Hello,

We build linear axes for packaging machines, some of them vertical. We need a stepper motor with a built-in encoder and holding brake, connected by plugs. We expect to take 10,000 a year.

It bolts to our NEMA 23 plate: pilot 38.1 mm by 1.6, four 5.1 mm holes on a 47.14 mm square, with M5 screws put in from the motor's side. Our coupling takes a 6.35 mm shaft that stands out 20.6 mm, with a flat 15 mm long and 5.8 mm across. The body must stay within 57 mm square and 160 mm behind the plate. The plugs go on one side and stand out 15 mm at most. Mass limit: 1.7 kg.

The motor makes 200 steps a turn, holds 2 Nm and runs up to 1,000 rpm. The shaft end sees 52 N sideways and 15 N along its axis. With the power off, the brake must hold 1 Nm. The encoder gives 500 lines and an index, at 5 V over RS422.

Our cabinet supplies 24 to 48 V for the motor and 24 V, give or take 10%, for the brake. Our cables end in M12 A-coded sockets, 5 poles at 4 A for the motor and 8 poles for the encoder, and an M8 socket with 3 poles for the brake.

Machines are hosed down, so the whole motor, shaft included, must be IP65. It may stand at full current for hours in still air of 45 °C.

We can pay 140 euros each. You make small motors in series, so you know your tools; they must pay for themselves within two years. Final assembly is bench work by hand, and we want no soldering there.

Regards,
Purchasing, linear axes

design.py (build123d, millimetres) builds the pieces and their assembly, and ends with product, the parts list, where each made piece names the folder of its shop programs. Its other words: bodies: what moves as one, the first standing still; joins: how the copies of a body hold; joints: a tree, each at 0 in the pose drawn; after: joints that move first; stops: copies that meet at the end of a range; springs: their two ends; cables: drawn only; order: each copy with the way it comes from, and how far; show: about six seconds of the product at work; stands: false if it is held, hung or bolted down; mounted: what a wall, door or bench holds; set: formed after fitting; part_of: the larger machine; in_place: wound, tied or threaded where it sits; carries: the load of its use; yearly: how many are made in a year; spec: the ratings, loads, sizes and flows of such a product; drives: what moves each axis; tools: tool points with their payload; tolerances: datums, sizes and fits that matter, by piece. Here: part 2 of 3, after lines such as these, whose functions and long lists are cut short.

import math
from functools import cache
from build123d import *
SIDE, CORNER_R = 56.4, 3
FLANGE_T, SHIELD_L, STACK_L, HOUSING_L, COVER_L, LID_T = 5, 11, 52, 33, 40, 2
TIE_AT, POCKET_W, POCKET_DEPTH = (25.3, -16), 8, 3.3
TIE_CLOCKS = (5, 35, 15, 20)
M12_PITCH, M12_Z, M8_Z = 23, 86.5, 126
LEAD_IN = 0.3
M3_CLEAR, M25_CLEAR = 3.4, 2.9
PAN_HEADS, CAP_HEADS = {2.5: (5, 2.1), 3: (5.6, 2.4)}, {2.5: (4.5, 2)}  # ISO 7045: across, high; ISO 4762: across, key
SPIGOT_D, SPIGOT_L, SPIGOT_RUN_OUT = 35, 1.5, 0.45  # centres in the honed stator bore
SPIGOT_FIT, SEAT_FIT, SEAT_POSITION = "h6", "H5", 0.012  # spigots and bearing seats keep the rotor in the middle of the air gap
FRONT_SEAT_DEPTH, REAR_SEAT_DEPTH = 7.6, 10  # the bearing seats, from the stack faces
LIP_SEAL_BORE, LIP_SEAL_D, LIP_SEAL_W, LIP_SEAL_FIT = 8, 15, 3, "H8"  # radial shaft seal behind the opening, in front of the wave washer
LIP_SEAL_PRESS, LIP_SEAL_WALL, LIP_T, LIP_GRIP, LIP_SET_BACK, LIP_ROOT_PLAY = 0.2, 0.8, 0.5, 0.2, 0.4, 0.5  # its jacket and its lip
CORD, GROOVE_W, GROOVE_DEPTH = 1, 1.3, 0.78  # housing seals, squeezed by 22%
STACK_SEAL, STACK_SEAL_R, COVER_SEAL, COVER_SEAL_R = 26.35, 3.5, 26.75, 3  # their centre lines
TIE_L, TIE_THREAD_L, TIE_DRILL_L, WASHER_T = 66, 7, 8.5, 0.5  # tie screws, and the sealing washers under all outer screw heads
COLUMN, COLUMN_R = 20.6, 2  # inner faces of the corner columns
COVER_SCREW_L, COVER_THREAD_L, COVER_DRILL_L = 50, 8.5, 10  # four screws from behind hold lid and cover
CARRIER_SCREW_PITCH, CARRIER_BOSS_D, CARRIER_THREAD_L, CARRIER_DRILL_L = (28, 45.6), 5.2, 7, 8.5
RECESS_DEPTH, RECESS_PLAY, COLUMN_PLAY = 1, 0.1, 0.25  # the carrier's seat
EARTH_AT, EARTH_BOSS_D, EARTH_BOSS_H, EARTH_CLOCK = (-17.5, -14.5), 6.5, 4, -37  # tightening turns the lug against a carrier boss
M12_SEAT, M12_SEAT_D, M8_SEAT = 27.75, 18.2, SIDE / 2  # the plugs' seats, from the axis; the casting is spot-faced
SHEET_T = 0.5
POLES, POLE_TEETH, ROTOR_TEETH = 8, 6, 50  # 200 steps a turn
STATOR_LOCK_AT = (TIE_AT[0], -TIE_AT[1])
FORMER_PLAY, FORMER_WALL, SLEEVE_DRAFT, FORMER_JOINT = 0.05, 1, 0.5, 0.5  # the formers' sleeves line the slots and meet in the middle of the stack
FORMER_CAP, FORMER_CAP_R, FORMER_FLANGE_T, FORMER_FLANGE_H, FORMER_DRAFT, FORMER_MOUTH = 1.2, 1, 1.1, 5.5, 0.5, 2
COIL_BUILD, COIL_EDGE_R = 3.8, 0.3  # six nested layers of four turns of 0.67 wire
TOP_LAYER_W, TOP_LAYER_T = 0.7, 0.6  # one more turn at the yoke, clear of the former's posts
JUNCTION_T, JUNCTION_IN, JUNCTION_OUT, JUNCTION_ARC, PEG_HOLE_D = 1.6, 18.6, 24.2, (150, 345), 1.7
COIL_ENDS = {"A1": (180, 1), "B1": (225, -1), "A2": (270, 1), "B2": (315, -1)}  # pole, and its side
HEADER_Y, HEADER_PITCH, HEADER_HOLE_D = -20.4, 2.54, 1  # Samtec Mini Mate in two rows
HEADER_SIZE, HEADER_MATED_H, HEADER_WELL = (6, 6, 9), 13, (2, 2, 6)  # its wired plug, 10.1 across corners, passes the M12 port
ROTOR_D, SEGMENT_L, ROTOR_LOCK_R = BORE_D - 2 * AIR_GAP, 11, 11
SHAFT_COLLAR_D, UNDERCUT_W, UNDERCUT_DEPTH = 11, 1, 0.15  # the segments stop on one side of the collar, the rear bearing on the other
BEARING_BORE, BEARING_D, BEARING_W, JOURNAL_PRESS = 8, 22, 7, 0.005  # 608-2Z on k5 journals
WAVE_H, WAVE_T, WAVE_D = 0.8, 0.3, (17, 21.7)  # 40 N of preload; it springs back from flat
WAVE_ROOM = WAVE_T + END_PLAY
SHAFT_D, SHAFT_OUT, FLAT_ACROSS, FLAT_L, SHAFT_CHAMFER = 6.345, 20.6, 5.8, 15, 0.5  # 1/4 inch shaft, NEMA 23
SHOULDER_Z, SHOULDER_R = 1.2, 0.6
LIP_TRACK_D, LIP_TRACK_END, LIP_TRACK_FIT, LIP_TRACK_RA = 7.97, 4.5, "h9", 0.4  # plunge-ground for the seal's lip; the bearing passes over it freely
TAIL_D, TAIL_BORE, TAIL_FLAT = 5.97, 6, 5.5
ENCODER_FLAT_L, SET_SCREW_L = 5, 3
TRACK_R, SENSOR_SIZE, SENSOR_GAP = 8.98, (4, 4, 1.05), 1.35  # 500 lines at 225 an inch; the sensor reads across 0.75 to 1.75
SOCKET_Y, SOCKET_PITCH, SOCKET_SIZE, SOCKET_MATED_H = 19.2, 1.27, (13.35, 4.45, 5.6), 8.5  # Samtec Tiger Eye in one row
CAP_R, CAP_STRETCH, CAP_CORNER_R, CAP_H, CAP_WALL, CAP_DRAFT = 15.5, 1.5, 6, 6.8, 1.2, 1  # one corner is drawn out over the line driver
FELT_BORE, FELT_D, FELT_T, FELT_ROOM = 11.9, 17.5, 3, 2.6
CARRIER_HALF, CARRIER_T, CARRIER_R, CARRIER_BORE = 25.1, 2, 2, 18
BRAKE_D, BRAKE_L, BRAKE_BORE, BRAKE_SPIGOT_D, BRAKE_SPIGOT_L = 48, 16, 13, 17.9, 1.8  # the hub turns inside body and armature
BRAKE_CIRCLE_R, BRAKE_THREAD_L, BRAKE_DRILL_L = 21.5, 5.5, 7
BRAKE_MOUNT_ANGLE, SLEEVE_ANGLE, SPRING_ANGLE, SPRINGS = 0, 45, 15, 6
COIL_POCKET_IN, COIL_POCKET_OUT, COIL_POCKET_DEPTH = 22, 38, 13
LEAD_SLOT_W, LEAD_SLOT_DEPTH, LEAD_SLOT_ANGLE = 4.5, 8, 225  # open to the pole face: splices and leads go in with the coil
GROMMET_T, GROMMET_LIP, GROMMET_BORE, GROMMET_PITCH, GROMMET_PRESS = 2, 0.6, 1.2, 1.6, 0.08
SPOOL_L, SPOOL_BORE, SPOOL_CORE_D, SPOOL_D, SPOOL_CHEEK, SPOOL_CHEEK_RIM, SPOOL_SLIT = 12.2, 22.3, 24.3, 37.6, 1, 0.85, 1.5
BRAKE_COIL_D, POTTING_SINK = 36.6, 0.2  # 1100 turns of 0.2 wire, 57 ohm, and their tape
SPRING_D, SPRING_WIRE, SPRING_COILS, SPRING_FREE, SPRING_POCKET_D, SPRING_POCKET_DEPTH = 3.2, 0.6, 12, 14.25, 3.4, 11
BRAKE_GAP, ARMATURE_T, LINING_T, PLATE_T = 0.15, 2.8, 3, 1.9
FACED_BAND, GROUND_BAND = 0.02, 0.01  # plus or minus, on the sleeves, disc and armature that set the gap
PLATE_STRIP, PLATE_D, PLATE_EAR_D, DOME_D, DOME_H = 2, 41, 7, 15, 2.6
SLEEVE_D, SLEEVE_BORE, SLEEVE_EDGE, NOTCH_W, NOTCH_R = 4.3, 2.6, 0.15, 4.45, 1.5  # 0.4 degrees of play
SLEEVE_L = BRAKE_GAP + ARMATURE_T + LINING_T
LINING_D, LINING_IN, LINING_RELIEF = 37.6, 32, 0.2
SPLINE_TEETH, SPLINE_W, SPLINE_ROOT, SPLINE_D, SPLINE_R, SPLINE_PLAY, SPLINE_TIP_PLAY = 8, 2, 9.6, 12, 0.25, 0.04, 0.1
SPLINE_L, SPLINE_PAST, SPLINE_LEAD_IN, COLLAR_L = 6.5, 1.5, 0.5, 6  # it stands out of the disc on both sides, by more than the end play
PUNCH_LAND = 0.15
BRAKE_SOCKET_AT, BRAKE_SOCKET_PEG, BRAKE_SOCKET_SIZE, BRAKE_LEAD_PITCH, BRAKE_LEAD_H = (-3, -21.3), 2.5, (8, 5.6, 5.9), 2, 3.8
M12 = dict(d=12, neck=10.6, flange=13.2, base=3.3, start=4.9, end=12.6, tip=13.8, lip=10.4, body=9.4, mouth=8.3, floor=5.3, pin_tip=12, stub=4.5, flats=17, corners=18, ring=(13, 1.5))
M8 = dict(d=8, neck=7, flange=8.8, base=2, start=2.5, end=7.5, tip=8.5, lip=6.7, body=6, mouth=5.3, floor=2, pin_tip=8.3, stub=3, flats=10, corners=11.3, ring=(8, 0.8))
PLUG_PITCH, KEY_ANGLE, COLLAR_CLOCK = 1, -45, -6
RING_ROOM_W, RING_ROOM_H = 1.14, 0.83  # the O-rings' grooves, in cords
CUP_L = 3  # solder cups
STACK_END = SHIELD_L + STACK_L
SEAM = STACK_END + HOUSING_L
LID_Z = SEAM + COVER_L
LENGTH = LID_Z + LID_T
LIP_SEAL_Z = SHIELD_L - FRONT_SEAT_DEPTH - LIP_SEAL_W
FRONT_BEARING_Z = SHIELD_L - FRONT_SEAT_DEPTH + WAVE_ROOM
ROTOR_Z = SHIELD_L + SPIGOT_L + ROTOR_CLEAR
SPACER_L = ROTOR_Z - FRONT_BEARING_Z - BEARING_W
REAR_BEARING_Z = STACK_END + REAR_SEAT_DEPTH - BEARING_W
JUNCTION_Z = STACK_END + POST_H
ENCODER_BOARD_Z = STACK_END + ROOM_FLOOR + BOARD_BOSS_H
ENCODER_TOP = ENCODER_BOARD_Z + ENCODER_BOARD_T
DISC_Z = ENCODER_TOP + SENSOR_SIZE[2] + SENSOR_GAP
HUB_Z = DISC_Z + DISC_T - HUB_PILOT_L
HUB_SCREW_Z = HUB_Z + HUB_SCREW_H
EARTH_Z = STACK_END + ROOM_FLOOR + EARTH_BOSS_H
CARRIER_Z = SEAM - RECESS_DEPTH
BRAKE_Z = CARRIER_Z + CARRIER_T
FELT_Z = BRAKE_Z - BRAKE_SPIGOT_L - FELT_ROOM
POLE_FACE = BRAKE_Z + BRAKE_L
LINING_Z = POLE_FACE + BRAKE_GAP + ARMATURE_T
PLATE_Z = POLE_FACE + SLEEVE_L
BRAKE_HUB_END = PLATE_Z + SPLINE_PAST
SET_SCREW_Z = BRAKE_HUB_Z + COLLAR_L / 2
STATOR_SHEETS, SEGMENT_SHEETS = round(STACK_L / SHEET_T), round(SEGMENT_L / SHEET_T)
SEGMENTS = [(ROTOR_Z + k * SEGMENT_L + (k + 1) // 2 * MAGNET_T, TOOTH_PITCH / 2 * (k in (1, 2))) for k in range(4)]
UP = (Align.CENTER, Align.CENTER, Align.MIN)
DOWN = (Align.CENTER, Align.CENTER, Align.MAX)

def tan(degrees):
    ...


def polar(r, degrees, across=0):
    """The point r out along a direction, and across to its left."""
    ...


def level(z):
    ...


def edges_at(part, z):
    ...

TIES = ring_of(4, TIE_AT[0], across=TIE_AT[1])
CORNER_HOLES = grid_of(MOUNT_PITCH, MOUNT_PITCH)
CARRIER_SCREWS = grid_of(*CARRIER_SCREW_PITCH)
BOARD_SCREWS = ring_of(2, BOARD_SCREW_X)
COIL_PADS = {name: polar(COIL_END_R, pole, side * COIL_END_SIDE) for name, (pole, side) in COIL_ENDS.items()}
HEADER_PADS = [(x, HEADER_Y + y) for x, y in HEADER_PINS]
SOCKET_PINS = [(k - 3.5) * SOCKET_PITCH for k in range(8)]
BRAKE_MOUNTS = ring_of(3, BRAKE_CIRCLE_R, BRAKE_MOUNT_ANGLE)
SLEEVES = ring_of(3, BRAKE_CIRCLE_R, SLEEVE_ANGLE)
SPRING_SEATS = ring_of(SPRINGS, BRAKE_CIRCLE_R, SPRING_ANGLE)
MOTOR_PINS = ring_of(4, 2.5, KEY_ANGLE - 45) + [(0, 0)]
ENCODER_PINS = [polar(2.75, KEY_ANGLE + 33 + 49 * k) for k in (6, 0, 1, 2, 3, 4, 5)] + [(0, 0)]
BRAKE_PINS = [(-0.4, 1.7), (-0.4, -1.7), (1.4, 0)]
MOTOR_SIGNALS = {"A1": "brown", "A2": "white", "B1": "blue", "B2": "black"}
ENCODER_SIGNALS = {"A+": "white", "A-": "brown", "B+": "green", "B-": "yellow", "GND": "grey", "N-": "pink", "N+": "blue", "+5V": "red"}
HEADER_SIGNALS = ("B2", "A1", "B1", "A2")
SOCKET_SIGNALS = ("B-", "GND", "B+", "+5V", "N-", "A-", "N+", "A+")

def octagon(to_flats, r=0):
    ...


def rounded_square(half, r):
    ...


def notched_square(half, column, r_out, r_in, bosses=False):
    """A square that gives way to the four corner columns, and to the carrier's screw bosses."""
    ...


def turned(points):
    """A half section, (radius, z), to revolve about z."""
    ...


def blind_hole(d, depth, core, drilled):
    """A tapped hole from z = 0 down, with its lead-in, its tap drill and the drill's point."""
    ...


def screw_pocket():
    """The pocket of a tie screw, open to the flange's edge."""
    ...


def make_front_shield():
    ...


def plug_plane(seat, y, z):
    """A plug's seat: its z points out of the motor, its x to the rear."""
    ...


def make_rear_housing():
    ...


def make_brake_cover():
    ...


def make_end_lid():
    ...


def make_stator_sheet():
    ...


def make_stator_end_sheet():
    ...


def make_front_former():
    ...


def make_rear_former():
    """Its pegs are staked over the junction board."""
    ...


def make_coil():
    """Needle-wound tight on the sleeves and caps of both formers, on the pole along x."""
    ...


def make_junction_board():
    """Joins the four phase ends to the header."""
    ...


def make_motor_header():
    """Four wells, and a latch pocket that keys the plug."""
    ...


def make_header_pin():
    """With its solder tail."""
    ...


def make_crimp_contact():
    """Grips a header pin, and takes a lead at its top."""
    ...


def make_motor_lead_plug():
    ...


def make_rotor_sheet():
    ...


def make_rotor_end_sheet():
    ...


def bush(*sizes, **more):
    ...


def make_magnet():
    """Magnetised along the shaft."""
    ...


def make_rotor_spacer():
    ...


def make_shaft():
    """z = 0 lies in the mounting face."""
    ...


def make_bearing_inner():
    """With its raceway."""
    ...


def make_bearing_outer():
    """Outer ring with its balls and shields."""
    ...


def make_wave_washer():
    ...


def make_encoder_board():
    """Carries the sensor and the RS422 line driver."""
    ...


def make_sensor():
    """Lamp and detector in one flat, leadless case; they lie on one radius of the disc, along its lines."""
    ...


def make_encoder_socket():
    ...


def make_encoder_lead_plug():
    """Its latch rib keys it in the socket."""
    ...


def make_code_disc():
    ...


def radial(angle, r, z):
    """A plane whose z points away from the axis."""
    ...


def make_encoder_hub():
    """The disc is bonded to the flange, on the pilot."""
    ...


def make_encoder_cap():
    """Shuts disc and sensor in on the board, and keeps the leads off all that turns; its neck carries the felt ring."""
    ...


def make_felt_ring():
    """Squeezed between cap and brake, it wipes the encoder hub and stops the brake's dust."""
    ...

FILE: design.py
def make_earth_lug():
    """Ring terminal, its barrel along x."""
    with BuildPart() as p:
        with BuildSketch():
            Circle(3)
            Rectangle(5, 2.4, align=(Align.MIN, Align.CENTER))
            Circle(1.6, mode=Mode.SUBTRACT)
        extrude(amount=0.7)
        with BuildSketch(Plane.YZ.offset(4)):
            with Locations((0, 1.3)):
                Circle(1.25)
        extrude(amount=4)
    return p.part


# ================================================================ Brake

def carrier_section():
    with BuildSketch() as s:
        add(notched_square(CARRIER_HALF, COLUMN - COLUMN_PLAY, CARRIER_R, COLUMN_R + COLUMN_PLAY))
        with GridLocations(CARRIER_SCREW_PITCH[0], SIDE, 2, 2):
            SlotCenterToCenter(SIDE - CARRIER_SCREW_PITCH[1], M25_CLEAR, rotation=90, mode=Mode.SUBTRACT)
    return s.sketch


def make_brake_carrier():
    """Closes the room of the leads, and centres brake and cover."""
    with BuildPart() as p:
        extrude(carrier_section(), amount=CARRIER_T)
        Hole(CARRIER_BORE / 2)
        with Locations(*BRAKE_MOUNTS):
            Hole(M25_CLEAR / 2)
    return p.part


def make_brake_body():
    """The pot magnet; z = 0 lies on the carrier."""
    r, spigot, bore = BRAKE_D / 2, BRAKE_SPIGOT_D / 2, BRAKE_BORE / 2
    with BuildPart() as p:
        revolve(turned([(bore + LEAD_IN, -BRAKE_SPIGOT_L), (spigot - 0.5, -BRAKE_SPIGOT_L), (spigot, 0.5 - BRAKE_SPIGOT_L), (spigot, 0), (r - LEAD_IN, 0), (r, LEAD_IN),
                        (r, BRAKE_L - LEAD_IN), (r - LEAD_IN, BRAKE_L), (bore, BRAKE_L), (bore, LEAD_IN - BRAKE_SPIGOT_L)]), Axis.Z)
        with BuildSketch(level(BRAKE_L)):
            Circle(COIL_POCKET_OUT / 2)
            Circle(COIL_POCKET_IN / 2, mode=Mode.SUBTRACT)
        extrude(amount=-COIL_POCKET_DEPTH, mode=Mode.SUBTRACT)
        chamfer(edges_at(p, BRAKE_L).filter_by(lambda e: COIL_POCKET_IN / 2 - 0.1 < e.radius < COIL_POCKET_OUT / 2 + 0.1), LEAD_IN)
        with Locations(*[(x, y, BRAKE_L) for x, y in SPRING_SEATS]):
            Cylinder(SPRING_POCKET_D / 2, SPRING_POCKET_DEPTH, align=DOWN, mode=Mode.SUBTRACT)
        with Locations(*[(x, y, BRAKE_L) for x, y in SLEEVES]):
            add(blind_hole(2.5, BRAKE_THREAD_L, 2.05, BRAKE_DRILL_L), mode=Mode.SUBTRACT)
        with Locations(*[Location((x, y, 0), (180, 0, 0)) for x, y in BRAKE_MOUNTS]):
            add(blind_hole(2.5, BRAKE_THREAD_L, 2.05, BRAKE_DRILL_L), mode=Mode.SUBTRACT)
        with BuildSketch(level(BRAKE_L)):
            with PolarLocations(BRAKE_CIRCLE_R, 1, LEAD_SLOT_ANGLE):
                Rectangle(BRAKE_D - COIL_POCKET_OUT, LEAD_SLOT_W)
        extrude(amount=-LEAD_SLOT_DEPTH, mode=Mode.SUBTRACT)
    return p.part


def spool_groove(d):
    """The winding space out to diameter d, between the tapered cheeks."""
    cheek = SPOOL_CHEEK + (SPOOL_CHEEK_RIM - SPOOL_CHEEK) * (d - SPOOL_CORE_D) / (SPOOL_D - SPOOL_CORE_D)
    with BuildSketch(Plane.XZ) as s:
        Polygon((SPOOL_CORE_D / 2, SPOOL_CHEEK), (d / 2, cheek), (d / 2, SPOOL_L - cheek), (SPOOL_CORE_D / 2, SPOOL_L - SPOOL_CHEEK), align=None)
        fillet(s.vertices().group_by(Axis.X)[0], COIL_EDGE_R)
    return s.sketch


def plain_spool():
    with BuildPart() as p:
        Cylinder(SPOOL_D / 2, SPOOL_L, align=UP)
        revolve(spool_groove(SPOOL_D + 1), Axis.Z, mode=Mode.SUBTRACT)
        Cone(SPOOL_BORE / 2 + SPOOL_L * tan(SLEEVE_DRAFT), SPOOL_BORE / 2, SPOOL_L, align=UP, mode=Mode.SUBTRACT)
    return p.part


def make_brake_spool():
    """A slit in the rear cheek, toward -y, leads the winding's inner end out to the lead slot."""
    with BuildPart() as p:
        add(plain_spool())
        with Locations((0, -SPOOL_CORE_D / 2 - COIL_EDGE_R, SPOOL_L)):
            Box(SPOOL_SLIT, SPOOL_D, 2 * SPOOL_CHEEK, align=(Align.CENTER, Align.MAX, Align.MAX), mode=Mode.SUBTRACT)
    return p.part


def make_brake_coil():
    with BuildPart() as p:
        revolve(spool_groove(BRAKE_COIL_D), Axis.Z)
    return p.part


def make_potting():
    """The resin also runs down round the winding and fills the lead slot up to the grommet."""
    return bush(COIL_POCKET_IN, COIL_POCKET_OUT, COIL_POCKET_DEPTH - SPOOL_L - POTTING_SINK)


def make_grommet():
    """Slides down the lead slot with the leads; z = 0 lies under its lip, x runs from the slot's floor to the pole face."""
    height = LEAD_SLOT_DEPTH - POTTING_SINK
    with BuildPart() as p:
        Box(height, LEAD_SLOT_W + GROMMET_PRESS, GROMMET_T, align=(Align.MIN, Align.CENTER, Align.MAX))
        Box(height, LEAD_SLOT_W + 2 * GROMMET_LIP, GROMMET_LIP, align=(Align.MIN, Align.CENTER, Align.MIN))
        with Locations((LEAD_SLOT_DEPTH / 2, 0)), GridLocations(0, GROMMET_PITCH, 1, 2):
            Hole(GROMMET_BORE / 2)
    return p.part


def make_brake_spring():
    return bush(SPRING_D - 2 * SPRING_WIRE, SPRING_D, SPRING_POCKET_DEPTH + BRAKE_GAP)


def armature_section():
    with BuildSketch() as s:
        Circle(BRAKE_D / 2)
        with PolarLocations(BRAKE_CIRCLE_R, 3, SLEEVE_ANGLE):
            with Locations((NOTCH_W, 0)):
                SlotCenterToCenter(2 * NOTCH_W, NOTCH_W, mode=Mode.SUBTRACT)
        fillet(s.vertices().filter_by(lambda v: abs(math.hypot(v.X, v.Y) - BRAKE_D / 2) < 1e-3 and abs(v.Y) > 1e-3), NOTCH_R)
    return s.sketch


def make_armature():
    """Its notches slide on the sleeves, which take its torque."""
    with BuildPart() as p:
        extrude(armature_section(), amount=ARMATURE_T)
        Hole(BRAKE_BORE / 2)
    return p.part


def spline_section(flank_play=0.0, tip_play=0.0):
    """Straight-sided teeth."""
    with BuildSketch() as s:
        with PolarLocations(SPLINE_D / 2, SPLINE_TEETH):
            Rectangle(SPLINE_D / 2, SPLINE_W + 2 * flank_play)
        Circle(SPLINE_ROOT / 2 + tip_play)
        Circle(SPLINE_D / 2 + tip_play, mode=Mode.INTERSECT)
        fillet(s.vertices().filter_by(lambda v: abs(v.Y) > 1e-3), SPLINE_R)
    return s.sketch


def make_friction_disc(stock=0):
    """Floats on the hub's spline, and bears on its outer ring only, which is moulded with stock for facing."""
    with BuildPart() as p:
        a, r, top = LINING_IN / 2 + stock / LINING_RELIEF, LINING_D / 2, LINING_T + stock
        web = LINING_IN / 2 - 1
        revolve(turned([(0, LINING_RELIEF), (web, LINING_RELIEF), (a, -stock), (r, -stock), (r, top), (a, top), (web, LINING_T - LINING_RELIEF), (0, LINING_T - LINING_RELIEF)]), Axis.Z)
        extrude(spline_section(SPLINE_PLAY, SPLINE_TIP_PLAY), amount=LINING_T, mode=Mode.SUBTRACT)
    return p.part


def plate_section():
    """A disc with three ears, one of them widened for the socket."""
    with BuildSketch() as s:
        Circle(PLATE_D / 2)
        with Locations(*SLEEVES[:2]):
            Circle(PLATE_EAR_D / 2)
        SlotCenterPoint((Vector(SLEEVES[2]) + Vector(BRAKE_SOCKET_AT)) / 2, SLEEVES[2], PLATE_EAR_D)
        fillet(s.vertices().filter_by(lambda v: abs(math.hypot(v.X, v.Y) - PLATE_D / 2) < 1e-3 and abs(v.Y) > 1e-3), NOTCH_R)
    return s.sketch


def make_counter_plate():
    """Its dome closes the brake over hub and shaft end, so that no lead can reach what turns."""
    r = DOME_D / 2
    with BuildPart() as p:
        extrude(plate_section(), amount=PLATE_T)
        with Locations((0, 0, PLATE_T)):
            Cone(r + DOME_H, r, DOME_H, align=UP)
        with Locations((0, 0, PLATE_T - PLATE_STRIP)):
            Cone(r + DOME_H, r, DOME_H, align=UP, mode=Mode.SUBTRACT)
        with Locations(*SLEEVES):
            Hole(M25_CLEAR / 2)
        with Locations(BRAKE_SOCKET_AT):
            Hole(BRAKE_SOCKET_PEG / 2)
    return p.part


def make_brake_sleeve():
    """Its length sets the air gap."""
    return bush(SLEEVE_BORE, SLEEVE_D, SLEEVE_L, outer=SLEEVE_EDGE)


def d_bore_section():
    with BuildSketch() as s:
        Circle(TAIL_BORE / 2 + 0.03)
        with Locations((TAIL_FLAT - TAIL_D / 2 + 0.05, 0)):
            Rectangle(2, TAIL_BORE, align=(Align.MIN, Align.CENTER), mode=Mode.SUBTRACT)
    return s.sketch


@cache
def brake_hub_compact():
    """As pressed; z = 0 lies at the spline's end, whose lead-in ends in a flat."""
    r = SPLINE_D / 2
    with BuildPart() as p:
        extrude(spline_section(), amount=SPLINE_L)
        revolve(turned([(r - PUNCH_LAND - SPLINE_LEAD_IN, 0), (r + 1, 0), (r + 1, SPLINE_LEAD_IN), (r - PUNCH_LAND, SPLINE_LEAD_IN)]), Axis.Z, mode=Mode.SUBTRACT)
        with Locations((0, 0, SPLINE_L)):
            Cylinder(r, COLLAR_L, align=UP)
        extrude(d_bore_section(), amount=SPLINE_L + COLLAR_L, mode=Mode.SUBTRACT)
    return p.part


def make_brake_hub():
    with BuildPart() as p:
        add(brake_hub_compact())
        with Locations(*[radial(a, 0, BRAKE_HUB_END - SET_SCREW_Z) for a in (0, 90)]):
            Cylinder(1.5, SPLINE_D, align=UP, mode=Mode.SUBTRACT)
    return p.part

def make_brake_socket():
    """In-line socket with a split, barbed peg; its keyed well opens toward +x."""
    length, width, height = BRAKE_SOCKET_SIZE
    with BuildPart() as p:
        Box(length, width, height, align=UP)
        r = BRAKE_SOCKET_PEG / 2
        revolve(turned([(0, 0), (r - 0.03, 0), (r - 0.03, -PLATE_T), (r + 0.3, -PLATE_T), (r - 0.4, -PLATE_T - 1.6), (0, -PLATE_T - 1.6)]), Axis.Z)
        with Locations((0, 0, 1.2)):
            Box(1, width, 6, align=DOWN, mode=Mode.SUBTRACT)
        with Locations((length / 2, 0, BRAKE_LEAD_H)):
            Box(length, width - 1.2, 2.8, mode=Mode.SUBTRACT)
            Box(length, 1.2, height, align=UP, mode=Mode.SUBTRACT)
    return p.part


def make_brake_lead_plug():
    length, width, height = BRAKE_SOCKET_SIZE
    with BuildPart() as p:
        Box(length - 1, width - 1.18, 2.82, align=(Align.MIN, Align.CENTER, Align.CENTER))
        Box(length - 1, 1, 2, align=(Align.MIN, Align.CENTER, Align.MIN))
    return p.part


# ================================================================ Plugs, seals and screws

def plug_shell(size):
    """The nickel-plated shell with its coupling thread; z = 0 lies on the seat."""
    r, neck, flange, bore, base, start, end = size["d"] / 2, size["neck"] / 2, size["flange"] / 2, size["body"] / 2, size["base"], size["start"], size["end"]
    with BuildPart() as p:
        revolve(turned([(bore, -size["stub"]), (r - 0.5, -size["stub"]), (r, 0.5 - size["stub"]), (r, base - 1), (flange, base - 1), (flange, base), (neck, base), (neck, start),
                        (r, start + r - neck), (r, end - 0.6), (r - 0.6, end), (bore, end)]), Axis.Z)
        crest, root, depth = 0.45 * PLUG_PITCH, 0.1 * PLUG_PITCH, 0.55 * PLUG_PITCH
        groove = Solid.sweep(turned([(r - depth, -root), (r + 0.05, -crest), (r + 0.05, crest), (r - depth, root)]).face(), Wire([Edge.make_helix(PLUG_PITCH, PLUG_PITCH, r)]), is_frenet=True)
        for turn in range(math.ceil((end - start) / PLUG_PITCH) + 1):
            add(Pos(0, 0, start + turn * PLUG_PITCH) * groove, mode=Mode.SUBTRACT)
    return p.part


@cache
def make_m12_shell():
    return plug_shell(M12)


def make_m8_shell():
    return plug_shell(M8)


def plug_collar(size):
    """The black spanner collar, with a groove for the O-ring beneath."""
    r, base, (ring, cord) = size["corners"] / 2, size["base"], size["ring"]
    with BuildPart() as p:
        with BuildSketch():
            RegularPolygon(size["flats"] / 2, 6, major_radius=False, rotation=30)
        extrude(amount=base)
        revolve(turned([(0, 0), (r - 0.2, 0), (r, 0.4), (r, base - 0.4), (size["flats"] / 2 - 0.2, base), (0, base)]), Axis.Z, mode=Mode.INTERSECT)
        with Locations((0, 0, base)):
            CounterBoreHole(size["d"] / 2, size["flange"] / 2, 1)
        Cylinder(ring / 2 + cord * RING_ROOM_W, cord * RING_ROOM_H, align=UP, mode=Mode.SUBTRACT)
    return p.part


def make_m12_collar():
    return plug_collar(M12)


def make_m8_collar():
    return plug_collar(M8)


def plug_insert(size, pins, pin_d, key):
    """The black insulator: a shroud round the pins, with the coding key."""
    body, lip, mouth, tip = size["body"] / 2, size["lip"] / 2, size["mouth"] / 2, size["tip"]
    with BuildPart() as p:
        revolve(turned([(0, -size["stub"]), (body, -size["stub"]), (body, size["end"]), (lip, size["end"]), (lip, tip - 0.15), (lip - 0.15, tip), (mouth + 0.25, tip), (mouth, tip - 0.25),
                        (mouth, size["floor"]), (0, size["floor"])]), Axis.Z)
        if key:
            with Locations((*polar(mouth - 0.2, KEY_ANGLE), size["floor"])):
                Cylinder(0.7, tip - size["floor"] - 0.8, align=UP)
        with Locations(*pins):
            Hole(pin_d / 2)
    return p.part


def plug_pin(size, d):
    with BuildPart() as p:
        with Locations((0, 0, -size["stub"] - CUP_L)):
            Cylinder(d / 2, size["stub"] + CUP_L + size["pin_tip"], align=UP)
        fillet(edges_at(p, size["pin_tip"]), 0.45 * d)
    return p.part


def o_ring(bore, cord):
    with BuildPart() as p:
        Torus((bore + cord) / 2, cord / 2)
    return p.part


def laid_ring(section):
    """An O-ring laid along the outline of a section."""
    path = section.face().outer_wire()
    with BuildPart() as p:
        with BuildSketch(Plane(path @ 0, z_dir=path % 0)):
            Circle(CORD / 2)
        sweep(path=path)
    return p.part


def make_stack_seal():
    return laid_ring(octagon(STACK_SEAL, STACK_SEAL_R))


def make_cover_seal():
    return laid_ring(rounded_square(COVER_SEAL, COVER_SEAL_R))


def make_shaft_seal():
    """Its closed face lies on the shield's wall at z = 0; jacket and lip are drawn as they stand free."""
    r, root, lip, wall = (LIP_SEAL_D + LIP_SEAL_PRESS) / 2, LIP_SEAL_BORE / 2 + LIP_ROOT_PLAY, LIP_SEAL_BORE / 2 - LIP_GRIP, LIP_SEAL_WALL
    edge = LIP_SEAL_W - LIP_SET_BACK
    with BuildPart() as p:
        revolve(turned([(root, 0), (r - LEAD_IN, 0), (r, LEAD_IN), (r, LIP_SEAL_W), (r - wall, LIP_SEAL_W), (r - wall, wall), (root + LIP_T, wall),
                        (lip + LIP_T, edge + LIP_GRIP), (lip, edge), (root, wall)]), Axis.Z)
    return p.part


def make_screw_sealant():
    """Black sealant that wets the pocket's wall and closes round the head."""
    with BuildPart() as p:
        add(screw_pocket())
        extrude(level(0.3) * rounded_square(SIDE / 2 - 0.1, CORNER_R), amount=POCKET_DEPTH, mode=Mode.INTERSECT)
        with Locations(TIE_AT):
            Cone(POCKET_W / 2 - 0.2, 2.6, 1.6, align=UP, mode=Mode.SUBTRACT)
            Hole(2.8)
        with Locations((*TIE_AT, 0)):
            Box(5, 2, 10, align=(Align.MIN, Align.CENTER, Align.CENTER), mode=Mode.SUBTRACT)
    return p.part


def shank(d, length):
    return turned([(0, -length), (0.38 * d, -length), (d / 2, 0.12 * d - length), (d / 2, 0), (0, 0)])


def pan_screw(d, length):
    """ISO 7045, with its cross recess."""
    head, high = PAN_HEADS[d]
    with BuildPart() as p:
        with BuildSketch(Plane.XZ):
            with BuildLine():
                Polyline((0.29 * head, high), (0, high), (0, 0), (head / 2, 0), (head / 2, 0.42 * high))
                ThreePointArc((head / 2, 0.42 * high), (0.44 * head, 0.76 * high), (0.29 * head, high))
            make_face()
        revolve(axis=Axis.Z)
        revolve(shank(d, length), Axis.Z)
        for plane in (Plane.XZ, Plane.YZ):
            with BuildSketch(plane):
                Polygon((-0.55 * d, high), (-0.15 * d, 0.3 * high), (0.15 * d, 0.3 * high), (0.55 * d, high), align=None)
            extrude(amount=0.13 * d, both=True, mode=Mode.SUBTRACT)
        with BuildSketch(level(high)):
            Rectangle(0.5 * d, 0.5 * d, rotation=45)
        extrude(amount=-0.6 * high, taper=15, mode=Mode.SUBTRACT)
    return p.part


def cap_screw(d, length):
    """ISO 4762."""
    head, key = CAP_HEADS[d]
    with BuildPart() as p:
        Cylinder(head / 2, d, align=UP)
        chamfer(edges_at(p, d), d / 10)
        revolve(shank(d, length), Axis.Z)
        with BuildSketch(level(d)):
            RegularPolygon(key / 2, 6, major_radius=False)
        extrude(amount=-0.55 * d, mode=Mode.SUBTRACT)
    return p.part


def set_screw(d, length):
    """ISO 4026."""
    with BuildPart() as p:
        revolve(shank(d, length), Axis.Z)
        with BuildSketch():
            RegularPolygon(d / 4, 6, major_radius=False)
        extrude(amount=-0.4 * d, mode=Mode.SUBTRACT)
    return p.part


# ================================================================ Assembly

MOTOR = Location((0, 0, SIDE / 2), (-90, 0, 0))  # the motor lies on its side, its shaft toward -y
FLIP = Rot(180, 0, 0)
MOTOR_PORT = plug_plane(M12_SEAT, -M12_PITCH / 2, M12_Z).location
ENCODER_PORT = plug_plane(M12_SEAT, M12_PITCH / 2, M12_Z).location
BRAKE_PORT = plug_plane(M8_SEAT, 0, M8_Z).location
ON_FLAT, ON_ROUND = TAIL_FLAT - TAIL_D / 2 + SET_SCREW_L, TAIL_D / 2 + SET_SCREW_L


def at(z, xy=(0, 0), turn=0):
    return MOTOR * Location((*xy, z), (0, 0, turn))


def ring_seat(size):
    return Pos(0, 0, size["ring"][1] * RING_ROOM_H / 2)


if __name__ == "__main__":
    stator_sheet, rotor_sheet, rotor_end_sheet, coil = make_stator_sheet(), make_rotor_sheet(), make_rotor_end_sheet(), make_coil()
    magnet, inner, outer = make_magnet(), make_bearing_inner(), make_bearing_outer()
    stack_seal, sealant, spring, sleeve = make_stack_seal(), make_screw_sealant(), make_brake_spring(), make_brake_sleeve()
    m12_shell, m12_collar, m12_ring = make_m12_shell(), make_m12_collar(), o_ring(*M12["ring"])
    motor_pin, encoder_pin, brake_pin = plug_pin(M12, 1), plug_pin(M12, 0.8), plug_pin(M8, 1)
    tie_screw, board_screw, mount_screw, plate_screw = pan_screw(3, TIE_L), pan_screw(2.5, 8), pan_screw(2.5, 6), pan_screw(2.5, 12)
    header_pin, contact, cover_seal = make_header_pin(), make_crimp_contact(), make_cover_seal()
    carrier_screw, cover_screw, grub, washer = cap_screw(2.5, 8), pan_screw(3, COVER_SCREW_L), set_screw(3, SET_SCREW_L), bush(3, 5.6, WASHER_T)
    assembly = Compound(children=[
        at(STACK_END) * make_rear_housing(),  # Rear housing-1
        at(0) * make_front_shield(),  # Front shield-1
        at(SEAM) * make_brake_cover(),  # Brake cover-1
        at(LID_Z) * make_end_lid(),  # End lid-1
        *[at(SHIELD_L + k * SHEET_T) * stator_sheet for k in range(STATOR_SHEETS - 1)],  # Stator sheet
        at(STACK_END - SHEET_T) * make_stator_end_sheet(),  # Stator end sheet-1
        at(SHIELD_L) * FLIP * make_front_former(),  # Front former-1
        at(STACK_END) * make_rear_former(),  # Rear former-1
        *[at(SHIELD_L + STACK_L / 2, turn=k * 360 / POLES) * coil for k in range(POLES)],  # Coil
        at(JUNCTION_Z) * make_junction_board(),  # Junction board-1
        at(JUNCTION_Z + JUNCTION_T, (0, HEADER_Y)) * make_motor_header(),  # Motor header-1
        *[at(JUNCTION_Z + JUNCTION_T, xy) * header_pin for xy in HEADER_PADS],  # Header pin
        at(JUNCTION_Z + JUNCTION_T + HEADER_SIZE[2], (0, HEADER_Y)) * make_motor_lead_plug(),  # Motor lead plug-1
        *[at(JUNCTION_Z + JUNCTION_T + HEADER_SIZE[2], xy) * contact for xy in HEADER_PADS],  # Crimp contact
        *[at(z) * stack_seal for z in (SHIELD_L - GROOVE_DEPTH / 2, STACK_END + GROOVE_DEPTH / 2)],  # Stack seal
        *[at(POCKET_DEPTH - WASHER_T, xy, clock) * FLIP * tie_screw for xy, clock in zip(TIES, TIE_CLOCKS)],  # Tie screw
        *[at(0, turn=90 * k) * sealant for k in range(4)],  # Screw sealant
        at(0) * make_shaft(),  # Shaft-1
        *[at(z + k * SHEET_T, turn=clock) * rotor_sheet for z, clock in SEGMENTS for k in range(SEGMENT_SHEETS - 1)],  # Rotor sheet
        *[at(z + SEGMENT_L - SHEET_T, turn=clock) * rotor_end_sheet for z, clock in SEGMENTS],  # Rotor end sheet
        *[at(z + SEGMENT_L) * magnet for z, _ in SEGMENTS[::2]],  # Magnet
        at(ROTOR_Z - SPACER_L) * make_rotor_spacer(),  # Rotor spacer-1
        *[at(z) * inner for z in (FRONT_BEARING_Z, REAR_BEARING_Z)],  # Bearing inner ring
        *[at(z) * outer for z in (FRONT_BEARING_Z, REAR_BEARING_Z)],  # Bearing outer ring
        at(FRONT_BEARING_Z - (WAVE_ROOM + WAVE_H) / 2) * make_wave_washer(),  # Wave washer-1
        at(LIP_SEAL_Z) * make_shaft_seal(),  # Shaft seal-1
        at(ENCODER_BOARD_Z) * make_encoder_board(),  # Encoder board-1
        at(ENCODER_TOP, (TRACK_R, 0)) * make_sensor(),  # Encoder sensor-1
        at(ENCODER_TOP, (0, SOCKET_Y)) * make_encoder_socket(),  # Encoder socket-1
        at(ENCODER_TOP + 1, (0, SOCKET_Y)) * make_encoder_lead_plug(),  # Encoder lead plug-1
        at(ENCODER_TOP) * make_encoder_cap(),  # Encoder cap-1
        at(FELT_Z + (FELT_ROOM - FELT_T) / 2) * make_felt_ring(),  # Felt ring-1
        *[at(ENCODER_TOP + CAP_WALL, xy) * board_screw for xy in BOARD_SCREWS],  # Board screw
        at(HUB_Z) * make_encoder_hub(),  # Encoder hub-1
        at(DISC_Z) * make_code_disc(),  # Code disc-1
        *[MOTOR * radial(a, r, z).location * grub for a, r, z in ((0, ON_FLAT, HUB_SCREW_Z), (0, ON_FLAT, SET_SCREW_Z), (-90, ON_ROUND, SET_SCREW_Z))],  # Set screw
        at(EARTH_Z, EARTH_AT, EARTH_CLOCK) * make_earth_lug(),  # Earth lug-1
        at(EARTH_Z + 0.7, EARTH_AT) * pan_screw(3, 6),  # Earth screw-1
        at(CARRIER_Z) * make_brake_carrier(),  # Brake carrier-1
        *[at(BRAKE_Z, xy) * carrier_screw for xy in CARRIER_SCREWS],  # Carrier screw
        at(BRAKE_Z) * make_brake_body(),  # Brake body-1
        *[at(CARRIER_Z, xy) * FLIP * mount_screw for xy in BRAKE_MOUNTS],  # Brake screw
        at(POLE_FACE - COIL_POCKET_DEPTH, turn=LEAD_SLOT_ANGLE + 90) * make_brake_spool(),  # Brake spool-1
        at(POLE_FACE - COIL_POCKET_DEPTH) * make_brake_coil(),  # Brake coil-1
        at(POLE_FACE - COIL_POCKET_DEPTH + SPOOL_L) * make_potting(),  # Potting-1
        MOTOR * radial(LEAD_SLOT_ANGLE, BRAKE_D / 2, POLE_FACE - LEAD_SLOT_DEPTH).location * make_grommet(),  # Grommet-1
        *[at(POLE_FACE - SPRING_POCKET_DEPTH, xy) * spring for xy in SPRING_SEATS],  # Brake spring
        at(POLE_FACE + BRAKE_GAP) * make_armature(),  # Armature-1
        at(LINING_Z) * make_friction_disc(),  # Friction disc-1
        *[at(POLE_FACE, xy) * sleeve for xy in SLEEVES],  # Brake sleeve
        at(PLATE_Z) * make_counter_plate(),  # Counter plate-1
        *[at(PLATE_Z + PLATE_T, xy) * plate_screw for xy in SLEEVES],  # Plate screw
        at(BRAKE_HUB_END) * FLIP * make_brake_hub(),  # Brake hub-1
        at(PLATE_Z + PLATE_T, BRAKE_SOCKET_AT) * make_brake_socket(),  # Brake socket-1
        at(PLATE_Z + PLATE_T + BRAKE_LEAD_H, BRAKE_SOCKET_AT) * make_brake_lead_plug(),  # Brake lead plug-1
        *[at(z - GROOVE_DEPTH / 2) * cover_seal for z in (SEAM, LID_Z)],  # Cover seal
        *[at(z, xy) * washer for z, places in ((LENGTH, CORNER_HOLES), (POCKET_DEPTH - WASHER_T, TIES)) for xy in places],  # Sealing washer
        *[at(LENGTH + WASHER_T, xy) * cover_screw for xy in CORNER_HOLES],  # Cover screw
        MOTOR * MOTOR_PORT * m12_shell,  # Motor plug shell-1
        MOTOR * MOTOR_PORT * Rot(0, 0, COLLAR_CLOCK) * m12_collar,  # Motor plug collar-1
        MOTOR * MOTOR_PORT * plug_insert(M12, MOTOR_PINS, 1, key=True),  # Motor plug insert-1
        *[MOTOR * MOTOR_PORT * Pos(*xy) * motor_pin for xy in MOTOR_PINS],  # Motor plug pin
        MOTOR * ENCODER_PORT * m12_shell,  # Encoder plug shell-1
        MOTOR * ENCODER_PORT * Rot(0, 0, COLLAR_CLOCK) * m12_collar,  # Encoder plug collar-1
        MOTOR * ENCODER_PORT * plug_insert(M12, ENCODER_PINS, 0.8, key=True),  # Encoder plug insert-1
        *[MOTOR * ENCODER_PORT * Pos(*xy) * encoder_pin for xy in ENCODER_PINS],  # Encoder plug pin
        *[MOTOR * port * ring_seat(M12) * m12_ring for port in (MOTOR_PORT, ENCODER_PORT)],  # M12 O-ring
        MOTOR * BRAKE_PORT * make_m8_shell(),  # Brake plug shell-1
        MOTOR * BRAKE_PORT * Rot(0, 0, 30) * make_m8_collar(),  # Brake plug collar-1
        MOTOR * BRAKE_PORT * plug_insert(M8, BRAKE_PINS, 1, key=False),  # Brake plug insert-1
        *[MOTOR * BRAKE_PORT * Pos(*xy) * brake_pin for xy in BRAKE_PINS],  # Brake plug pin
        MOTOR * BRAKE_PORT * ring_seat(M8) * o_ring(*M8["ring"]),  # M8 O-ring-1
    ])


# ================================================================ Leads

def world(x, y, z):
    """From the motor frame to the product's."""
    return [x, z, SIDE / 2 - y]


def lead(d, finish, *stops):
    """A lead through stops (x, y, z, direction) of the motor frame."""
    return {"d": d, "finish": finish, "through": [["frame", world(x, y, z), [way[0], way[2], -way[1]]] for x, y, z, way in stops]}


def cup(seat, y, z, size, pin):
    """The inner end of a plug's pin."""
    return (seat - size["stub"] - CUP_L, y - pin[1], z + pin[0], OUT)


def arc_stop(r, angle, z, way=-1):
    return (*polar(r, angle), z, (*polar(0, angle, way), 0))


OUT, IN, BACK = (1, 0, 0), (-1, 0, 0), (0, 0, 1)
WIRE_D, MOTOR_LEAD_D, SIGNAL_LEAD_D, BRAKE_LEAD_D = 0.72, 1.4, 0.8, 1.1  # 0.5, 0.09 and 0.25 mm2 in ETFE for 150 C
END_TURN = SHIELD_L - FORMER_CAP - COIL_BUILD - TOP_LAYER_T
MOTOR_LEAD_Z = JUNCTION_Z + JUNCTION_T + HEADER_MATED_H
BRAKE_LEAD_Z = PLATE_Z + PLATE_T + BRAKE_LEAD_H
MOTOR_CROWNS = [(7.6, -15.6, 92.1), (8.3, -10.3, 92.9), (6.9, -20.8, 93.5), (6.7, -13.8, 94)]
ENCODER_CROWNS = [(5.8, 11.7, 93.7), (10.5, 7.6, 90.5), (11.5, 8.7, 90.8), (7.5, 14.4, 93.8), (8.1, 13.2, 92.6), (9.9, 16.6, 93.7), (10.2, 15.7, 92.6), (10.5, 17.2, 92.5)]
EARTH_WAY = [(-5.6, -23.4, 87.6, BACK), (7.4, -7, 91.4, (1, 0.5, -0.9))]

# each phase is one wire: it crosses from pole to pole over the front end turns, and winds them in alternating sense
crossovers = [lead(WIRE_D, "copper", arc_stop(r, pole - 4, z - 0.3), arc_stop(r, pole - 30, z - 0.6), arc_stop(r, pole - 60, z - 0.6), arc_stop(r, pole - 86, z - 0.3))
              for r, z, first in ((21.9, END_TURN + TOP_LAYER_T, COIL_ENDS["A1"][0]), (22.9, END_TURN, COIL_ENDS["B1"][0])) for pole in (first, first - 90, first - 180)]
phase_ends = [lead(WIRE_D, "copper", (x, y, STACK_END + FORMER_CAP, BACK), (x, y, JUNCTION_Z + JUNCTION_T, BACK)) for x, y in COIL_PADS.values()]


def arch(d, finish, start, end, crown):
    """From a board's plug up, over its crown and into a solder cup."""
    (x0, y0, z0), (x1, y1, *_) = start, end
    return lead(d, finish, (x0, y0, z0, BACK), (*crown, (x1 - x0, y1 - y0, 0)), end)


motor_leads = [arch(MOTOR_LEAD_D, MOTOR_SIGNALS[net] + " plastic", (*xy, MOTOR_LEAD_Z), cup(M12_SEAT, -M12_PITCH / 2, M12_Z, M12, MOTOR_PINS[list(MOTOR_SIGNALS).index(net)]), crown)
               for xy, net, crown in zip(HEADER_PADS, HEADER_SIGNALS, MOTOR_CROWNS)]
earth_lead = lead(MOTOR_LEAD_D, "green plastic", (*(Vector(EARTH_AT) + polar(8, EARTH_CLOCK) + (0, 0, EARTH_Z + 1.3)), (*polar(1, EARTH_CLOCK), 0)),
                  *EARTH_WAY, cup(M12_SEAT, -M12_PITCH / 2, M12_Z, M12, MOTOR_PINS[4]))
encoder_leads = [arch(SIGNAL_LEAD_D, ENCODER_SIGNALS[net] + " plastic", (x, SOCKET_Y, ENCODER_TOP + SOCKET_MATED_H),
                      cup(M12_SEAT, M12_PITCH / 2, M12_Z, M12, ENCODER_PINS[list(ENCODER_SIGNALS).index(net)]), crown)
                 for x, net, crown in zip(SOCKET_PINS, SOCKET_SIGNALS, ENCODER_CROWNS)]


def from_slot(r, side, bend=0):
    """A brake coil lead, r from the axis, or bend degrees further on its way to the rear."""
    rise, out = polar(LEAD_BEND, bend)
    return (*polar(r + out, LEAD_SLOT_ANGLE, side * GROMMET_PITCH / 2), POLE_FACE - LEAD_SLOT_DEPTH / 2 + LEAD_BEND - rise, (*polar(rise, LEAD_SLOT_ANGLE), out))


def at_socket(x, side):
    return (BRAKE_SOCKET_AT[0] + x, BRAKE_SOCKET_AT[1] + side * BRAKE_LEAD_PITCH / 2, BRAKE_LEAD_Z, OUT)


# the coil's leads rise in a corner of the cover, and pass inside the cover screw to the socket
LEAD_BEND = 3.9
coil_leads = [lead(BRAKE_LEAD_D, "black plastic", from_slot(BRAKE_COIL_D / 2, side), *[from_slot(BRAKE_D / 2 + GROMMET_LIP, side, bend) for bend in (0, 45, 90)],
                   (-13.8, -19.7 - side * 0.9, 121.2, (1, -0.25, 1)), at_socket(-BRAKE_SOCKET_SIZE[0] / 2, -side)) for side in (-1, 1)]
# the M8 plug's leads are plugged in through the open end before the lid goes on, and need no loop
brake_leads = [lead(BRAKE_LEAD_D, colour + " plastic", at_socket(BRAKE_SOCKET_SIZE[0] - 1, side), (12.5 - side, -11, 127, (0, 1, 0)), cup(M8_SEAT, 0, M8_Z, M8, BRAKE_PINS[pin]))
               for side, pin, colour in ((-1, 0, "brown"), (1, 1, "blue"))]


# ================================================================ Product

def copies(name, count, first=1):
    return [f"{name}-{k}" for k in range(first, first + count)]


def made(folder, material, finish):
    return {"folder": folder, "material": material, "finish": finish}


def bought(name, material, finish, grams, **more):
    return {"bought": name, "material": material, "finish": finish, "grams": grams, **more}


def long_screw(kind, length, grams):
    return bought(f"{kind} M3 x {length}, pan head with cross recess, 8.8", "steel", "blackened steel", grams,
                  threads=[{"male": True, "d": 3, "pitch": 0.5, "from": [0, 0, 20 - length], "to": [0, 0, -length]}])


def plug_pieces(name, unit, size, grams):
    thread = {"male": True, "d": size["d"], "pitch": PLUG_PITCH, "from": [0, 0, 0], "to": [0, 0, -size["stub"]]}
    return {name + " shell": bought(unit, "brass", "nickel", grams[0], threads=[thread]), name + " collar": bought(unit, "brass", BLACK, grams[1]),
            name + " insert": bought(unit, "PA6-GF30", "black plastic", grams[2]), name + " pin": bought(unit, "brass", "gold", grams[3])}


def plug_copies(name, pins):
    return [f"{name} {part}-1" for part in ("shell", "collar", "insert")] + copies(name + " pin", pins)


def plug_joins(name, pins):
    return [[part, f"{name} insert-1", "press"] for part in [f"{name} shell-1", *copies(name + " pin", pins)]]


def centring(face_z, inward, seat_depth, *more):
    """Tolerances of a shield's spigot and bearing seat; inward is the way from its stack face into the casting."""
    spigot, seat = [SPIGOT_D / 2, 0, face_z - inward * SPIGOT_L / 2], [BEARING_D / 2, 0, face_z + inward * seat_depth / 2]
    return {"datums": [[*STATOR_LOCK_AT, face_z], spigot], "features": [{"at": spigot, "size": SPIGOT_FIT}, {"at": seat, "size": SEAT_FIT, "position": SEAT_POSITION}, *more]}


def thickness(r, size, band):
    """Tolerance between the two faces of a ring, taken r from its axis."""
    return {"datums": [[r, 0, 0]], "features": [{"at": [r, 0, size], "place": band}]}


def put(names, way=None, travel=30):
    names = [names] if isinstance(names, str) else names
    return {"put": names, "from": way, "travel": travel} if way else {"put": names}


def stack(names):
    return [put(names[0])] + [put(name, FROM_REAR, 5) for name in names[1:]]


def interlocks(names):
    return [[a, b, "press"] for a, b in zip(names, names[1:])]


def from_side(angle):
    x, y = polar(1, angle)
    return [x, 0, -y]


FROM_FRONT, FROM_REAR, FROM_PLUGS = [0, -1, 0], [0, 1, 0], [1, 0, 0]
PAINT, BLACK, SHEET_STEEL = "#46474c paint", "#2a2b2e paint", "electrical steel M400-50A"
stator_stack = copies("Stator sheet", STATOR_SHEETS - 1) + ["Stator end sheet-1"]
rotor_stacks = [copies("Rotor sheet", SEGMENT_SHEETS - 1, k * (SEGMENT_SHEETS - 1) + 1) + [f"Rotor end sheet-{k + 1}"] for k in range(4)]
rotor_sheets = [name for segment in rotor_stacks for name in segment]
coils, header_pins, contacts = copies("Coil", POLES), copies("Header pin", 4), copies("Crimp contact", 4)
HEADER, LEAD_PLUG = "Samtec Mini Mate header IPL1-102, 2 x 2 poles, gold, 4.8 A, 125 C", "Samtec Mini Mate plug IPD1-02, 2 x 2 poles, gold, 4.8 A, 125 C"

product = {
    "name": "NEMA 23 stepper motor with encoder and holding brake",
    "yearly": 10000,
    "part_of": "linear axis", "stands": False, "mounted": ["Front shield-1"],

    "pieces": {
        # the closed body is painted as a whole, across its seams, with mounting face, shaft and plugs masked; here each piece lists that coat
        "Front shield": made("front_shield", "aluminium A380", "#e2e4e6 aluminium"),
        "Rear housing": made("rear_housing", "aluminium A380", PAINT),
        "Brake cover": made("brake_cover", "aluminium 6063-T6", PAINT),
        "End lid": made("end_lid", "aluminium 5052-H32", PAINT),
        # the stator is honed, and the rotor ground and oiled, as a whole; here each sheet lists these steps
        "Stator sheet": made("stator_sheet", SHEET_STEEL, PAINT),
        "Stator end sheet": made("stator_end_sheet", SHEET_STEEL, PAINT),
        "Front former": made("front_former", "PA6-GF30", "white plastic"),
        "Rear former": made("rear_former", "PA6-GF30", "white plastic") | {"set": True},
        "Junction board": made("junction_board", "FR4", "green plastic"),
        "Shaft": made("shaft", "stainless steel 303", "stainless steel"),
        "Rotor sheet": made("rotor_sheet", SHEET_STEEL, "steel"),
        "Rotor end sheet": made("rotor_end_sheet", SHEET_STEEL, "steel"),
        "Rotor spacer": made("rotor_spacer", "brass C360", "brass"),
        "Encoder board": made("encoder_board", "FR4", "green plastic"),
        "Encoder hub": made("encoder_hub", "aluminium 6061-T6", "aluminium"),
        "Encoder cap": made("encoder_cap", "PA6-GF30", "black plastic"),
        "Brake carrier": made("brake_carrier", "aluminium 5052-H32", "aluminium"),
        "Brake body": made("brake_body", "free-cutting steel 11SMnPb30", "zinc steel"),
        "Brake spool": made("brake_spool", "PA6-GF30", "white plastic"),
        "Brake spring": made("brake_spring", "spring steel", "steel"),
        "Armature": made("armature", "steel DC01", "nickel"),
        "Friction disc": made("friction_disc", "bakelite", "#5a4632 plastic"),  # a resin-bonded friction compound, 0.35 or more on nickel
        "Brake sleeve": made("brake_sleeve", "stainless steel 303", "stainless steel"),
        "Counter plate": made("counter_plate", "steel DC01", "nickel"),
        "Brake hub": made("brake_hub", "sintered steel", "blackened steel"),
        "Coil": bought("enamelled copper wire 0.67, class B, 25 turns, 3.6 A, varnished in place", "copper", "copper", 10.6),
        "Brake coil": bought("enamelled copper wire 0.2, class F, 1100 turns, 24 V 10 W", "copper", "copper", 30),
        "Potting": bought("epoxy potting resin", "epoxy", "black plastic", 0.5),
        "Grommet": bought("slide-in grommet for a slot 4.5 x 8, two leads", "silicone", "black rubber", 0.1),
        "Felt ring": bought("felt ring 12 x 17.5 x 3", "felt", "grey felt", 0.1),
        "Magnet": bought("NdFeB ring magnet N38SH 30 x 8.8 x 1.5", "NdFeB", "nickel", 7.3),
        "Bearing inner ring": {"bought": "BEARING 608", "grams": 3.5},
        "Bearing outer ring": {"bought": "BEARING 608", "grams": 8.5},  # 608-2Z; balls, cage and shields count as part of this ring
        "Wave washer": bought("wave spring washer 21.7 x 17 x 0.3, 1.3 high free, 40 N at 0.6", "spring steel", "blackened steel", 0.35, flexible=True),
        "Motor header": bought(HEADER, "PA6-GF30", "black plastic", 0.4),
        "Header pin": bought(HEADER, "phosphor bronze", "gold", 0.05),
        "Motor lead plug": bought(LEAD_PLUG, "PA6-GF30", "black plastic", 0.3),
        "Crimp contact": bought(LEAD_PLUG, "phosphor bronze", "gold", 0.08),
        "Encoder sensor": bought("reflective optical encoder sensor, A, B and index, 225 lines an inch, 5 V, automotive grade 125 C", "epoxy", "black plastic", 0.1),
        "Encoder socket": bought("Samtec Tiger Eye socket TFM-108, 8 poles, gold, 125 C", "PPS-GF40", "black plastic", 0.3),
        "Encoder lead plug": bought("Samtec Tiger Eye plug ISDF-08, 8 poles, gold, 125 C", "PA6-GF30", "black plastic", 0.2),
        "Code disc": bought("reflective code disc 22 x 10, 500 lines and index", "stainless steel", "chrome", 0.5),
        "Earth lug": bought("ring terminal M3 for 0.5 mm2", "copper", "tin", 0.3),
        "Brake socket": bought("keyed in-line socket, 2 poles, 2 A, 125 C, push-in mount", "PA6-GF30", "white plastic", 0.4),
        "Brake lead plug": bought("keyed in-line plug, 2 poles, 2 A, 125 C", "PA6-GF30", "white plastic", 0.2),
        **plug_pieces("Motor plug", "M12 panel plug, male, A-coded, 5 poles, 60 V 4 A, high-temperature grade 125 C", M12, (5.4, 2.4, 1.1, 0.13)),
        **plug_pieces("Encoder plug", "M12 panel plug, male, A-coded, 8 poles, 30 V 2 A, high-temperature grade 125 C", M12, (5.4, 2.4, 1.1, 0.08)),
        **plug_pieces("Brake plug", "M8 panel plug, male, 3 poles, 60 V 3 A, high-temperature grade 125 C", M8, (1.7, 0.36, 0.3, 0.1)),
        "M12 O-ring": {"bought": "ORING 13x1.5", "material": "rubber HNBR"},
        "M8 O-ring": {"bought": "ORING 8x0.8", "material": "rubber HNBR"},
        "Stack seal": bought("O-ring 54 x 1 HNBR", "rubber HNBR", "black rubber", 0.17),
        "Cover seal": bought("O-ring 65 x 1 HNBR", "rubber HNBR", "black rubber", 0.2),
        "Shaft seal": bought("radial shaft lip seal 8 x 15 x 3 FKM, springless, rubber-covered steel case", "rubber FKM", "black rubber", 0.7),
        "Screw sealant": bought("black silicone sealant", "silicone", "black rubber", 0.05),
        "Sealing washer": bought("bonded sealing washer 3 x 5.6 x 0.5, steel with an HNBR lip, captive on its screw", "steel", "blackened steel", 0.07),
        # all screws carry a dry locking patch, which their standard names leave out
        "Tie screw": long_screw("motor tie screw", TIE_L, 3.9),
        "Cover screw": long_screw("screw DIN 7985", COVER_SCREW_L, 3),
        "Board screw": {"bought": "ISO7045 M2.5x8"},
        "Earth screw": {"bought": "ISO7045 M3x6"},
        "Brake screw": {"bought": "ISO7045 M2.5x6"},
        "Plate screw": {"bought": "ISO7045 M2.5x12"},
        "Carrier screw": {"bought": "ISO4762 M2.5x8"},
        "Set screw": {"bought": "ISO4026 M3x3"},
    },
    "tolerances": {
        "Front shield": centring(SHIELD_L, -1, FRONT_SEAT_DEPTH, {"at": [LIP_SEAL_D / 2, 0, LIP_SEAL_Z + LIP_SEAL_W / 2], "size": LIP_SEAL_FIT}),
        "Rear housing": centring(0, 1, REAR_SEAT_DEPTH),
        "Shaft": {"features": [{"at": [LIP_TRACK_D / 2, 0, (SHOULDER_Z + LIP_TRACK_END) / 2], "size": LIP_TRACK_FIT, "ra": LIP_TRACK_RA}]},
        "Brake sleeve": thickness((SLEEVE_BORE + SLEEVE_D) / 4, SLEEVE_L, FACED_BAND),
        "Friction disc": thickness((LINING_IN + LINING_D) / 4, LINING_T, FACED_BAND),
        "Armature": thickness((LINING_IN + LINING_D) / 4, ARMATURE_T, GROUND_BAND),
    },
    "bodies": {
        "frame": ["Rear housing-1"],
        # the friction disc turns with the rotor, but is free to float along its hub
        "rotor": ["Shaft-1", *rotor_sheets, *copies("Magnet", 2), "Rotor spacer-1", *copies("Bearing inner ring", 2),
                  "Encoder hub-1", "Code disc-1", "Brake hub-1", "Friction disc-1", *copies("Set screw", 3)],
        "armature": ["Armature-1"],
    },
    "joins": [
        *interlocks(stator_stack), *[join for segment in rotor_stacks for join in interlocks(segment)],
        *[[name, "Shaft-1", "press"] for name in rotor_sheets[:-round(UNDERCUT_W / SHEET_T)] + copies("Bearing inner ring", 2)],
        ["Magnet-1", "Rotor end sheet-1", "glue"], ["Magnet-2", "Rotor end sheet-3", "glue"], ["Code disc-1", "Encoder hub-1", "glue"],
        *[[name, former, "tie"] for name in coils for former in ("Front former-1", "Rear former-1")],
        ["Junction board-1", "Rear former-1", "stake"],
        *[join for pin, contact in zip(header_pins, contacts)
          for join in ([pin, "Junction board-1", "solder"], [pin, "Motor header-1", "press"], [contact, pin, "press"], [contact, "Motor lead plug-1", "press"])],
        ["Encoder sensor-1", "Encoder board-1", "solder"], ["Encoder socket-1", "Encoder board-1", "solder"], ["Encoder lead plug-1", "Encoder socket-1", "press"],
        ["Brake coil-1", "Brake spool-1", "tie"], ["Potting-1", "Brake body-1", "glue"], ["Potting-1", "Brake spool-1", "glue"], ["Grommet-1", "Brake body-1", "press"],
        ["Brake socket-1", "Counter plate-1", "snap"], ["Brake lead plug-1", "Brake socket-1", "press"],
        *plug_joins("Motor plug", 5), *plug_joins("Encoder plug", 8), *plug_joins("Brake plug", 3),  # moulded in by their maker
        *[[name, "Front shield-1", "glue"] for name in copies("Screw sealant", 4)], ["Shaft seal-1", "Front shield-1", "press"],
    ],
    "joints": [
        {"name": "shaft", "type": "hinge", "on": "frame", "moves": "rotor", "at": world(0, 0, 0), "axis": FROM_FRONT, "after": {"brake": BRAKE_GAP}},
        {"name": "brake", "type": "slide", "on": "frame", "moves": "armature", "at": world(0, 0, POLE_FACE), "axis": FROM_FRONT, "range": [0, BRAKE_GAP]},
    ],
    "stops": [{"joint": "brake", "at": 0, "between": ["Armature-1", "Friction disc-1"]}, {"joint": "brake", "at": BRAKE_GAP, "between": ["Armature-1", "Brake body-1"]}],
    "springs": [{"copy": name, "from": ["frame", world(*xy, POLE_FACE - SPRING_POCKET_DEPTH)], "to": ["armature", world(*xy, POLE_FACE + BRAKE_GAP)]}
                for name, xy in zip(copies("Brake spring", SPRINGS), SPRING_SEATS)],
    # all eight coils and both magnets drive; 2 N m is the holding torque, and less is left at 1000 rpm; the brake is rated 1 N m, which limits a hanging load
    "drives": [{"joint": "shaft", "by": ["Coil-1", "Magnet-1"], "rated": 2.0, "peak": 2.0, "speed": 6000, "brake": True}],
    "tools": [{"on": "Shaft-1", "at": world(0, 0, -SHAFT_OUT), "payload_kg": 5.3}],
    "carries": [{"on": ["Shaft-1"], "newtons": 52}],
    # Rails, all from the control cabinet, whose stop circuit cuts phases and brake supply together:
    #   phases A and B, chopped from 24 to 48 V at 3.6 A: upper M12 pins 1 to 4, motor leads, junction board, coils; pin 5, earth lead, housing
    #   encoder, 5 V 0.15 A, with A, B and index as RS422 pairs to the driver's input: lower M12 pins 1 to 8, encoder leads, encoder board
    #   brake, 24 V 0.42 A from the driver's brake output, with its suppressor: M8 pins 1 and 3, brake leads, in-line plug, brake coil
    "cables": [*crossovers, *phase_ends, *motor_leads, earth_lead, *encoder_leads, *coil_leads, *brake_leads],
    "order": [
        {"group": "junction", "steps": [put("Junction board-1"), put(["Motor header-1", *header_pins], FROM_REAR)]},
        # the wound stator is varnished under vacuum, which bonds the turns to their sleeves and seals the sheets to each other; the film is left out
        {"group": "stator", "steps": [*stack(stator_stack), put("Front former-1", FROM_FRONT), put("Rear former-1", FROM_REAR),
                                      {"put": coils, "in_place": "wound"}, put("@junction", FROM_REAR)]},
        *[{"group": f"segment {k + 1}", "steps": stack(segment)} for k, segment in enumerate(rotor_stacks)],
        # each segment goes on over pins, the south ones' half a tooth further on, and the press stops at a set force against the shaft's collar;
        # stator and rotor are gauged for length, and the spacer is picked that gives the wave washer its room within 0.1;
        # the magnets go in dead and are magnetised in the closed motor
        {"group": "rotor", "steps": [put("Shaft-1"), put("@segment 4", FROM_FRONT, 85), put("Magnet-2", FROM_FRONT, 75), put("@segment 3", FROM_FRONT, 75),
                                     put("@segment 2", FROM_FRONT, 60), put("Magnet-1", FROM_FRONT, 50), put("@segment 1", FROM_FRONT, 50),
                                     put("Rotor spacer-1", FROM_FRONT, 40), put(["Bearing inner ring-1", "Bearing outer ring-1"], FROM_FRONT, 35),
                                     put(["Bearing inner ring-2", "Bearing outer ring-2"], FROM_REAR, 70)]},
        # the shaft seal is pressed home and its lip greased; a thimble on the shaft's end leads the lip over flat and shoulder
        {"group": "front", "steps": [put("Front shield-1"), put("Shaft seal-1", FROM_REAR, 15), put("Stack seal-1", FROM_REAR, 10), put("Wave washer-1", FROM_REAR, 15)]},
        {"group": "reader", "steps": [put("Encoder board-1"), put(["Encoder sensor-1", "Encoder socket-1"], FROM_REAR, 10)]},
        {"group": "code wheel", "steps": [put("Encoder hub-1"), put("Code disc-1", FROM_FRONT, 10)]},
        {"group": "motor plug", "steps": [put(plug_copies("Motor plug", 5)), put("M12 O-ring-1", [-1, 0, 0], 15)]},
